Hello,

We supply laboratory consumables. Our customers fill long rows of tubes with hand-held repeating pipettes, and we need a disposable 12.5 mL syringe tip for them: fill once, dose many times, throw away. We expect to sell 1,000,000 a year and aim to buy at 0.15 euro each, unsterile.

The handle is fixed. It grips a round flange 23.2 mm across and 4 mm thick, and drives the piston up to 50 mm in 1 mm steps, each worth 250 µL. With the piston fully in, a 6.8 mm collar ends 9 mm above the flange, a 4 mm neck runs to 12 mm, and a 7 mm knob ends at 14 mm. Above the flange, the piston moves in a channel 12 mm wide.

The tip may add no more than 0.5% to the dose error; we weigh water to ISO 8655. Less than 0.3 mL may stay behind when it is emptied. Users must be able to read the fill every 2.5 mL. Filling with water in 4 seconds should take under 20 N. Thick liquids raise the pressure to 1 bar, and it must not leak then, at 4 to 40 °C, even after a year on the shelf. A careless 30 N pull must not bring the piston out.

It has to reach 35 mm into tubes with an 8 mm mouth. Samples are watery or in ethanol, and must meet no oil or grease. Some lots will be sterilised by radiation or ethylene oxide. Our pouch takes 140 mm, ready assembled, and customers who count their waste ask for under 10 g.

The maker is an injection moulder of laboratory ware. Their presses run one material at a time, and they have nobody to fit small pieces by hand.

Kind regards

## Design

**What the handle already settles**

The handle turns 1 mm of travel into 250 µL, so the bore area has to be 250 mm² and the bore 17.84 mm. The bore is the measuring element. If I gave it even 0.1° of draft, its diameter would change by 0.175 mm over the 50 mm stroke and the dose by 2%, four times the allowed error. So the bore stays parallel, and the moulding has to live with that.

The loads are small. At 1 bar the liquid pushes back with 0.1 MPa × 250 mm² = 25 N. I allow about 9 N for the seal's drag, so the knob sees 34 N. Filling in 4 s means 12.5 mm/s, or 3.1 mL/s.

**Two pieces, and where the seal goes**

The usual syringe has a rubber seal on a plastic rod. That is a third piece to fit, and rubber normally wants a lubricant, which the samples may not meet. Moulding a soft seal onto the rod needs two materials in one press, which this maker hasn't got. At 0.15 euro I want two mouldings and one push to join them, so the piston must seal by itself.

The barrel is medical polypropylene: it stands ethanol, and a wall near 0.9 mm is translucent enough to read through. Polycarbonate is clearer but dearer. The piston is high-density polyethylene, softer than the barrel, and the two unlike plastics slide dry without galling.

A solid polyethylene disc pressed into the bore is the simplest seal. But if I hold the bore to ±0.025 mm and the piston to ±0.05 mm on the diameter, a nominal 0.15 mm of interference ranges from 0.075 to 0.225 mm. A stiff disc would swing between leaking and sticking. I use a lip instead, 0.5 mm thick and 1.9 mm long, with a groove behind it that narrows from about 0.75 to 0.4 mm. It carries a round crest 0.8 mm wide near its free end. The lip points at the liquid, so delivery pressure enters the groove and presses it harder on the wall. The head's rim behind the lip is 17.54 mm across and clears the bore by 0.15 mm a side.

**The nozzle must not keep the sample**

A 35 mm reach calls for a long nozzle. I make it 43.5 mm below the barrel, 6.2 mm at the root and 3.1 mm before the end cone. The passage tapers from 4.0 to 1.7 mm, then to a 0.8 mm outlet. At 3.1 mL/s water leaves at 3,125 / 0.50 = 6.2 m/s, so the stream breaks off cleanly. That costs ½ρv² = 0.19 bar, or 5 N on the piston. A 0.6 mm outlet would cost three times as much and, with the drag, pass the 20 N limit.

The passage holds 0.28 mL by itself. With the groove and the gaps round the head, a flat-faced piston would leave about 0.4 mL. So the piston gets a nose 24 mm long that follows the passage with 0.2 mm of play on the diameter. A plain nose would choke the flow near the floor: water through a 0.1 mm gap of that length needs about 0.9 bar at filling speed. Four channels along the nose let the liquid past. What stays is then about 0.25 mL.

The floor is a 4° cone that drains to the nozzle. The piston's face slopes at only 3°, so it lands on a ring 15.1 mm across, near the wall, and the gap inside opens toward the nozzle.

**A rod that enters the handle**

A guide disc in the barrel's mouth would keep the rod upright, but it would be over 17 mm across and has to rise into a 12 mm channel. I leave it out and make the rod 11.4 mm across, with a 13 mm stretch from 9 to 14 mm above the floor. If it ended at 18 mm, it would rise 2.2 mm above the flange and block the last 3 mm of a full fill. A solid 11.4 mm rod would bring the tip to about 11 g and cool slowly in the mould. A cross of four ribs, 1.5 mm thick at the middle, has 30 mm² of section instead of 102. Taken as a pinned strut it buckles at π² × 800 × 165 / 76² = 225 N, against 34 N. The smallest section between knob and head is the 4 mm neck, cored by a 2 mm hole: 34 N / 9.6 mm² = 3.5 MPa, far below polyethylene's yield.

**Moulding the barrel**

One cavity and one polished core form all but its graduation, parted at the flange's top edge. The tube has 0.1° of draft outside, so its wall grows from 0.88 mm at the floor to 0.99 mm under the flange. A stripper ring pushes on the flange to bring the undrafted bore off the core.

A bead near the mouth retains the piston. It stands 0.11 mm high after rounding, 1.3% of the bore on the diameter, so it springs off the core. Its inner face is steep and its outer ramp 1.5 mm long: easy in, hard out. It starts 56 mm above the floor, which gives 55.3 mm of travel for a 50 mm stroke.

Five bars at 10 mm pitch mark the 2.5 mL steps. Printing on a bare wall would need each barrel lined up with the plate. I engrave the bars 0.1 mm deep with a slide in the mould, which places them from the floor every time, and ink them afterwards. The price is a slide in the tool.

**Moulding the piston**

The mould's halves part at the lip's free end, and an unsplit ring forms the crest, so no seam crosses the seal. The cavity with nose, face and groove leaves first; the lip can then bend into the empty groove as the crest strips. Two jaws form the rod and coupling end. The core for the dished back of the head passes over the knob and rod, so the hub is 7.4 mm across, wider than the 7 mm knob, and the ribs' feet are at least 13 mm.

**Putting it together**

There are no bought parts. Both mouldings cool and finish shrinking, and the barrel is inked. The flange is supported and the piston pressed by machine through a 2 mm lead-in, past the bead and down to the floor. The nose's rounded end finds the nozzle. Then come a leak test, wrapping, and sterilising where ordered.

**Check against the brief**

- Handle's grip: met. Flange 23.2 × 4 mm; collar, neck and knob end 9, 12 and 14 mm above it.
- Handle's 12 mm channel: met. The ramp above the rod's 13 mm stretch ends 15.6 mm above the floor. At a full fill that is 15.6 + 50 = 65.6 mm, just below the flange's top at 65.8 mm, so only the 11.4 mm rod enters the channel.
- Dose error under 0.5%: to be tested. A bore within ±0.025 mm gives ±0.28%, but that is closer than ordinary moulding, so the maker must first show the spread it can hold. Filling also draws in up to 0.25 mL of air, which 0.19 bar squeezes by 0.04 mL, 3% of a 1.25 mL dose; that much must still run out before the tip leaves the tube.
- Left behind under 0.3 mL: met by calculation, about 0.25 mL with the face on the floor. Stopping 0.2 mm short would add 0.05 mL and use up the margin, so the piston's length needs a tolerance. Part of what stays is a trapped bubble that gives a little during a fast dose and recovers after it.
- Reading every 2.5 mL: met, by counting the bars from the floor; they carry no numbers.
- Under 20 N to fill: about 14 N estimated, to be tested.
- No leak at 1 bar: to be tested. The barrel is strong enough: 0.1 × 8.92 / 0.78 = 1.1 MPa in the thinnest engraved wall, and about 6 MPa in the 1.3 mm floor taken as a plain disc, against a yield near 30 MPa. The seal is the doubt, since I expect only about a quarter of the lip's first pressure to remain after a year. Aged tips must hold at 4 and 40 °C, or lip and crest must be resized.
- 30 N pull: about 45 N estimated, to be tested.
- Reach: met, 43.5 mm, at most 6.2 mm across below the root blend.
- Pouch: met, 125 mm with the piston in. Drawn out it would be 175 mm, so it ships seated.
- Mass: met, about 7 g.
- Ethanol, no oil or grease: met by the two plastics running dry.
- Sterilising: to be tested on the chosen grades. Radiation embrittles ordinary polypropylene, so the barrel needs a stabilised one.
- 0.15 euro: not costed; the maker has to quote for 1,000,000 a year, with inking and assembly. Two pieces, mostly thin sections and one push to assemble serve it.

Two other weak spots remain. Without a guide, a side push on a drawn piston can leave the knob about 4 mm off the axis; pressing the piston onto the floor rights it. And the collar's wall, about 2.5 mm thick, may sink a little, as may the flange's 2.7 mm; both fit the handle, so measure them on the first mouldings.

design.py (build123d, millimetres) builds the pieces and their assembly, and ends with product, the parts list, where each made piece names the folder of its shop programs. Its other words: bodies: what moves as one, the first standing still; joints: a tree, each at 0 in the pose drawn; holds_by: the pair that keeps a setting, or hand, or load; stops: copies that meet at the end of a range; order: each copy with the way it comes from, and how far; show: about six seconds of the product at work; comes_out: pulls right out; yearly: how many are made in a year; spec: the ratings, loads, sizes and flows of such a product.

FILE: design.py
"""Syringe tip for a repeating pipette, 12.5 mL: a polypropylene barrel and a polyethylene piston."""
from math import atan, cos, degrees, pi, radians, sin, sqrt, tan

from build123d import *


# Both pieces lie along z, with z = 0 where the barrel's floor meets its bore.
CAPACITY, STROKE, PRIME, DOSE = 12500, 50, 1, 5  # microlitres; mm for a fill, for the step that is discarded, and for the largest dose
BORE = 2 * sqrt(CAPACITY / STROKE / pi)  # 250 microlitres a millimetre; it meters, so it has no draft

# Barrel
BARREL_D, BARREL_TOP, CORNER_R, BLEND_R = 19.6, 65.8, 1.0, 0.4
TUBE_DRAFT, RIM_DRAFT = 0.1, 0.5  # the tube is all but parallel, and leaves a polished cavity
FLOOR_SLOPE = 4  # a shallow cone that drains to the nozzle
FLOOR_T = 1.3  # bears a thumb on the seated piston
FLANGE_D, FLANGE_H = 23.2, 4.0  # sits in the handle's groove; no published standard
FLUTES, FLUTE_R, FLUTE_DEPTH = 96, 0.3, 0.05
NOZZLE_END, END_CONE, END_R = -45.2, 3.0, 0.15
ROOT_D, NOZZLE_D, END_D = 6.2, 3.1, 1.4
ROOT_BORE, NOZZLE_BORE, OUTLET = 4.0, 1.7, 0.8
FLOOR_R = 0.4  # inside corner
LEAD_IN, LEAD_IN_L = 0.6, 2.0  # takes the seal into the mouth
BEAD_Z, BEAD_H, BEAD_FACE, BEAD_RAMP = 56.0, 0.12, 0.3, 1.5  # retains the piston; low, so that the seal passes it unharmed
BARS, BAR_W, BAR_ARC, TOP_BAR_ARC = 5, 1.1, 16, 55
LINE_ARC, LINE_GAP, ENGRAVE = 3, 0.5, 0.1

# Piston
HEAD_H = 4.2
HEAD_PLAY, HEAD_BACK = 0.3, 1.0  # the head is a plate with a rim round it: the rim's play in the bore, and the height of the plate's back
DISH_D, DISH_FLOOR_D = 16.0, 12.0  # cores out the head from the dry side
FACE_D, FACE_SLOPE = 15.1, 3  # the face lands on the floor at this diameter, and the gap inside opens toward the nozzle
LIP_T, LIP_END = 0.5, 0.3  # the lip is the seal's spring and points at the liquid, whose pressure tightens it
GROOVE_W, GROOVE_TOP = 0.4, 2.2  # the root of the groove between face and lip
CREST_PRESS, CREST_W, CREST_H = 0.15, 0.8, 0.15  # the round crest that seals: its interference on the diameter, and its section
NOSE_END, NOSE_R = -24.5, 1.0  # the nose drives the air out of the nozzle and centres the seated rod
NOSE_PLAY = 0.2  # on the diameter
HUB_D, FOOT_FLARE = 7.4, 0.1  # the dish's core passes over knob and rod, so hub and ribs' feet are no narrower
CHANNEL_D, CHANNEL_END_D, CHANNEL_PCD, CHANNEL_TOP = 1.5, 2.0, 4.0, 3.2  # let the liquid past the nose and core out the hub
ROD_D, WIDE_D, WIDE_FROM, WIDE_TO, RIB_RAMP = 11.4, 13.0, 9.0, 14.0, 1.6  # the rod rises into a narrow channel of the handle, so it has no guide disc
RIB_T, RIB_DRAFT, RIB_TOP, COLLAR_Z = 1.5, 1, 63.0, 64.5  # cross of four ribs, which ends in the collar
COLLAR_D, COLLAR_TOP, COLLAR_CHAMFER = 6.8, 74.8, 0.9  # collar, neck and knob take the handle's clamp
NECK_D, KNOB_D, KNOB_H, KNOB_CONE, PISTON_TOP, KNOB_R = 4.0, 7.0, 1.3, 0.7, 79.8, 0.3
CORE_D, CORE_END_D, CORE_DEPTH = 2.0, 1.7, 14.0  # cores out the coupling end

FLANGE_Z = BARREL_TOP - FLANGE_H
FLANGE_FOOT_D = FLANGE_D - 2 * FLANGE_H * tan(radians(RIM_DRAFT))
HEAD_D, CREST_D, CREST_Z = BORE - HEAD_PLAY, BORE + CREST_PRESS, LIP_END + CREST_W / 2
TRAVEL = BEAD_Z - CREST_Z
UPRIGHT = (Align.CENTER, Align.CENTER, Align.MIN)


def corners(sketch, *points):
    """The sketch's vertices at these (radius, height) points."""
    return [sketch.vertices().sort_by_distance(point)[0] for point in points]


def on_floor(d, below=0):
    """The (radius, height) point at diameter d on the floor's cone, or so far below it."""
    return d / 2, (d - BORE) / 2 * tan(radians(FLOOR_SLOPE)) - below


def tube_r(z):
    """The tube's outside radius at this height."""
    return BARREL_D / 2 + z * tan(radians(TUBE_DRAFT))


def nose_r(z):
    """The nose's radius at this height: the nozzle's passage less the play."""
    root, end = on_floor(ROOT_BORE)[1], NOZZLE_END + END_CONE
    return (NOZZLE_BORE + (ROOT_BORE - NOZZLE_BORE) * (z - end) / (root - end) - NOSE_PLAY) / 2


def barrel_inside():
    """Outlet, nozzle passage, bore, retaining bead and lead-in."""
    r = BORE / 2
    with BuildPart() as inside:
        with BuildSketch(Plane.XZ) as profile:
            Polygon((0, NOZZLE_END), (OUTLET / 2, NOZZLE_END), (NOZZLE_BORE / 2, NOZZLE_END + END_CONE), on_floor(ROOT_BORE), on_floor(BORE),
                    (r, BEAD_Z), (r - BEAD_H, BEAD_Z + BEAD_FACE), (r, BEAD_Z + BEAD_FACE + BEAD_RAMP),
                    (r, BARREL_TOP - LEAD_IN_L), (r + LEAD_IN, BARREL_TOP), (0, BARREL_TOP), align=None)
            fillet(corners(profile, on_floor(BORE), (r - BEAD_H, BEAD_Z + BEAD_FACE)), FLOOR_R)
            fillet(corners(profile, on_floor(ROOT_BORE)), CORNER_R)
        revolve(axis=Axis.Z)
    return inside.part


def make_barrel():
    root, corner, pitch = on_floor(ROOT_D, FLOOR_T), on_floor(BARREL_D, FLOOR_T), STROKE / BARS
    flange = [(tube_r(FLANGE_Z), FLANGE_Z), (FLANGE_FOOT_D / 2, FLANGE_Z), (FLANGE_D / 2, BARREL_TOP)]
    with BuildPart() as barrel:
        # Nozzle, tube and flange
        with BuildSketch(Plane.XZ) as profile:
            Polygon((0, NOZZLE_END), (END_D / 2, NOZZLE_END), (NOZZLE_D / 2, NOZZLE_END + END_CONE), root, corner, *flange, (0, BARREL_TOP), align=None)
            fillet(corners(profile, (END_D / 2, NOZZLE_END)), END_R)
            fillet(corners(profile, corner), CORNER_R)
            fillet(corners(profile, root, *flange), BLEND_R)
        revolve(axis=Axis.Z)
        add(barrel_inside(), mode=Mode.SUBTRACT)
        # Fine flutes on the flange's rim
        with Locations((0, 0, FLANGE_Z)), PolarLocations(FLANGE_FOOT_D / 2 + FLUTE_R - FLUTE_DEPTH, FLUTES, start_angle=180 / FLUTES):
            Cylinder(FLUTE_R, FLANGE_H, rotation=(0, RIM_DRAFT, 0), align=UPRIGHT, mode=Mode.SUBTRACT)
        # Graduation: a bar every 2.5 mL, each with a line that leads up to it
        for bar in range(1, BARS + 1):
            for length, arc in (BAR_W, TOP_BAR_ARC if bar == BARS else BAR_ARC), (pitch - LINE_GAP, LINE_ARC):
                with BuildSketch(Plane.XZ):
                    with Locations((tube_r(bar * pitch), bar * pitch + BAR_W / 2)):
                        Rectangle(2 * ENGRAVE, length, rotation=-TUBE_DRAFT, align=(Align.CENTER, Align.MAX))
                revolve(axis=Axis.Z, revolution_arc=arc, mode=Mode.SUBTRACT)
    return barrel.part


def coupling_hole():
    """The drafted hole that cores out knob, neck and collar."""
    with BuildPart() as hole:
        with Locations((0, 0, PISTON_TOP)):
            Cone(CORE_END_D / 2, CORE_D / 2, CORE_DEPTH, align=(Align.CENTER, Align.CENTER, Align.MAX))
        fillet(hole.faces().sort_by(Axis.Z)[0].edges(), BLEND_R)
    return hole.part


def make_piston():
    head_r, lip_r, rod_r, wide_r = HEAD_D / 2, CREST_D / 2 - CREST_H, ROD_D / 2, WIDE_D / 2
    collar_r, neck_r, knob_r, knob_z = COLLAR_D / 2, NECK_D / 2, KNOB_D / 2, PISTON_TOP - KNOB_H
    seat_r, seat_z = on_floor(FACE_D)
    root_z = seat_z - (seat_r - ROOT_BORE / 2) * tan(radians(FACE_SLOPE))
    nose_tip, nose_root = (nose_r(NOSE_END), NOSE_END), (nose_r(root_z), root_z)
    rim = [(head_r, GROOVE_TOP), (head_r - (HEAD_H - GROOVE_TOP) * tan(radians(RIM_DRAFT)), HEAD_H), (DISH_D / 2, HEAD_H)]
    dish_root, hub_root = (DISH_FLOOR_D / 2, HEAD_BACK), (HUB_D / 2 + FOOT_FLARE, HEAD_BACK)
    groove = [(head_r - LIP_T - GROOVE_W, GROOVE_TOP), (head_r - LIP_T, GROOVE_TOP)]
    with BuildPart() as piston:
        # Rod: a cross of drafted ribs, wider near the head and at their feet inside the dish
        with BuildSketch(Plane.XY.offset(HEAD_H)) as cross:
            with PolarLocations(0, 4):
                Trapezoid(RIB_T, head_r, 90 - RIB_DRAFT, align=(Align.CENTER, Align.MIN))
            fillet(cross.vertices().sort_by_distance((0, 0))[:4], BLEND_R)
        extrude(amount=BARREL_TOP - HEAD_H)
        extrude(cross.sketch, amount=HEAD_BACK - HEAD_H, taper=-RIB_DRAFT)
        with BuildSketch(Plane.XZ):
            Polygon((0, HEAD_BACK), (wide_r + FOOT_FLARE, HEAD_BACK), (wide_r, HEAD_H), (rod_r, HEAD_H), (rod_r, WIDE_FROM - RIB_RAMP), (wide_r, WIDE_FROM),
                    (wide_r, WIDE_TO), (rod_r, WIDE_TO + RIB_RAMP), (rod_r, RIB_TOP), (neck_r, BARREL_TOP), (0, BARREL_TOP), align=None)
        revolve(axis=Axis.Z, mode=Mode.INTERSECT)
        # Head: nose, face, hub and rim, and a lip on the wet side with the crest near its free end
        with BuildSketch(Plane.XZ) as head:
            with BuildLine():
                crest = ThreePointArc((lip_r, LIP_END), (CREST_D / 2, CREST_Z), (lip_r, LIP_END + CREST_W))
                Polyline(crest @ 1, *rim, dish_root, hub_root, (HUB_D / 2, HEAD_H), (0, HEAD_H),
                         (0, NOSE_END), nose_tip, nose_root, (seat_r, seat_z), *groove, (lip_r - LIP_T, LIP_END), crest @ 0)
            make_face()
            fillet(corners(head, dish_root, hub_root), BLEND_R)
            fillet(corners(head, *groove), GROOVE_W / 2)
            fillet(corners(head, nose_tip, nose_root), NOSE_R)
        revolve(axis=Axis.Z)
        # Four channels along the nose and into the hub, between the ribs
        with Locations((0, 0, NOSE_END)), PolarLocations(CHANNEL_PCD / 2, 4, start_angle=45):
            Cone(CHANNEL_END_D / 2, CHANNEL_D / 2, CHANNEL_TOP - NOSE_END, align=UPRIGHT, mode=Mode.SUBTRACT)
        fillet(piston.faces(Select.LAST).sort_by(Axis.Z)[-4:].edges(), BLEND_R)
        # Coupling end: collar, neck and knob
        with BuildSketch(Plane.XZ) as end:
            shoulder = (collar_r, COLLAR_TOP - COLLAR_CHAMFER)
            knob = [(neck_r, COLLAR_TOP), (neck_r, knob_z - KNOB_CONE), (knob_r, knob_z), (knob_r, PISTON_TOP)]
            Polygon((0, COLLAR_Z - KNOB_R), (collar_r, COLLAR_Z), shoulder, (collar_r - COLLAR_CHAMFER, COLLAR_TOP), *knob, (0, PISTON_TOP), align=None)
            fillet(corners(end, shoulder, *knob), KNOB_R)
        revolve(axis=Axis.Z)
        add(coupling_hole(), mode=Mode.SUBTRACT)
    return piston.part


TILT = atan((FLANGE_FOOT_D - BARREL_D) / 2 / (FLANGE_Z + BLEND_R + FLOOR_T - CORNER_R))
AXIS = [cos(TILT), 0, sin(TILT)]
LYING = Pos(0, 0, BARREL_D / 2) * Rot(0, 90 - degrees(TILT), 0) * Rot(0, 0, 180)


def on_axis(z):
    return list((LYING * Pos(0, 0, z)).position)


if __name__ == "__main__":
    assembly = Compound(children=[
        LYING * make_barrel(),  # Barrel-1
        LYING * make_piston(),  # Piston-1
    ])

SEAL = ["Piston-1", "Barrel-1"]
PRIMED, SPEED = STROKE - PRIME, 12.5  # mm, and mm a second in filling and dosing
DRAG, BREAKAWAY, FLOW = 9, 10, 5  # newtons: the crest sliding and starting; water through the outlet at that speed
BARREL_ACT = {"grip": "Barrel-1", "at": on_axis(FLANGE_Z + FLANGE_H / 2)}
HANDLE = "repeating pipette handle"
PISTON_ACT = {"joint": "piston.slide", "grip": "Piston-1", "at": on_axis(PISTON_TOP - KNOB_H / 2), "hold": "Barrel-1", "source": "worked"}
product = {
    "name": "Syringe tip for a repeating pipette, 12.5 mL",
    "yearly": 1000000,
    "pieces": {
        "Barrel": {"folder": "barrel", "material": "PP medical", "finish": "clear"},
        "Piston": {"folder": "piston", "material": "HDPE", "finish": "white plastic"},
    },
    "bodies": {"barrel": ["Barrel-1"], "piston": ["Piston-1"]},
    # The crest holds the piston where it is left. The bead ends its travel, and a pull of about 45 N takes it over and out.
    "joints": [{"name": "piston", "type": "turn-slide", "on": "barrel", "moves": "piston", "at": on_axis(CREST_Z), "axis": AXIS,
                "range": [0, TRAVEL], "holds_by": SEAL, "comes_out": True}],
    "stops": [{"joint": "piston.slide", "at": 0, "between": SEAL}, {"joint": "piston.slide", "at": TRAVEL, "between": SEAL}],
    "order": [{"put": ["Barrel-1"]}, {"put": ["Piston-1"], "from": AXIS, "travel": BARREL_TOP - NOSE_END + HEAD_H}],
    "show": [{"move": {"piston.slide": STROKE}, "seconds": STROKE / SPEED}, {"move": {"piston.slide": PRIMED}, "seconds": 0.2},
             *[{"move": {"piston.slide": PRIMED - dose * DOSE}, "seconds": DOSE / SPEED} for dose in range(1, 6)]],
    "spec": {
        "size": [PISTON_TOP - NOZZLE_END, FLANGE_D, FLANGE_D], "grams": 7,
        "mates": [],  # no published standard covers the flange or the knob
        "wetted": ["Barrel-1", "Piston-1"], "meets": ["water", "ethanol"], "range_c": [4, 40], "bar": 1,
        "flows": [{"of": "water", "bar": 1, "in": on_axis(NOZZLE_END + 1), "out": on_axis(0), "open": {"piston.slide": STROKE}, "bore": OUTLET}],
        "loads": [{"in": "Barrel-1", "bar": 1}, {"joint": "piston.slide", "newtons": 25}],
        "acts": [
            {"act": "lift", "mate": "bench", **BARREL_ACT, "by": ["weight"], "curve": [[0, 0], [1, 0.07], [50, 0.07]], "source": "worked"},
            {"act": "syringe plunger: seat", **PISTON_ACT, "from": 3, "to": 0, "by": [SEAL],
             "curve": [[3, 0], [2.8, BREAKAWAY], [2, DRAG], [0.1, DRAG], [0, 18]]},
            {"act": "push into the handle", "mate": HANDLE, **BARREL_ACT, "by": ["the handle's flange spring"],
             "curve": [[0, 0], [10, 1], [13, 12], [14, 4], [15, 15]], "source": "estimated"},
            {"act": "syringe plunger: fill", **PISTON_ACT, "from": 0, "to": STROKE, "by": [SEAL, "suction"],
             "curve": [[0, 0], [0.2, BREAKAWAY], [1, DRAG + FLOW], [STROKE, DRAG + FLOW]]},
            {"act": "syringe plunger: prime", **PISTON_ACT, "from": STROKE, "to": PRIMED, "by": [SEAL, "back pressure"],
             "curve": [[STROKE, 0], [STROKE - 0.2, BREAKAWAY], [PRIMED, DRAG + 1]]},
            {"act": "syringe plunger: dose", **PISTON_ACT, "from": PRIMED, "to": PRIMED - DOSE, "by": [SEAL, "back pressure"],
             "curve": [[PRIMED, 0], [PRIMED - 0.2, BREAKAWAY], [PRIMED - 1, DRAG + FLOW], [PRIMED - DOSE, DRAG + FLOW]]},
            {"act": "syringe plunger: empty slowly", **PISTON_ACT, "from": PRIMED - DOSE, "to": 0, "by": [SEAL, "back pressure"],
             "curve": [[PRIMED - DOSE, 0], [PRIMED - DOSE - 0.2, BREAKAWAY], [0.1, DRAG + 1], [0, 18]]},
            {"act": "pull out of the handle", "mate": HANDLE, **BARREL_ACT, "by": ["the handle's flange spring"],
             "curve": [[0, 0], [1, 8], [4, 1], [15, 0.07]], "source": "estimated"},
        ],
    },
}
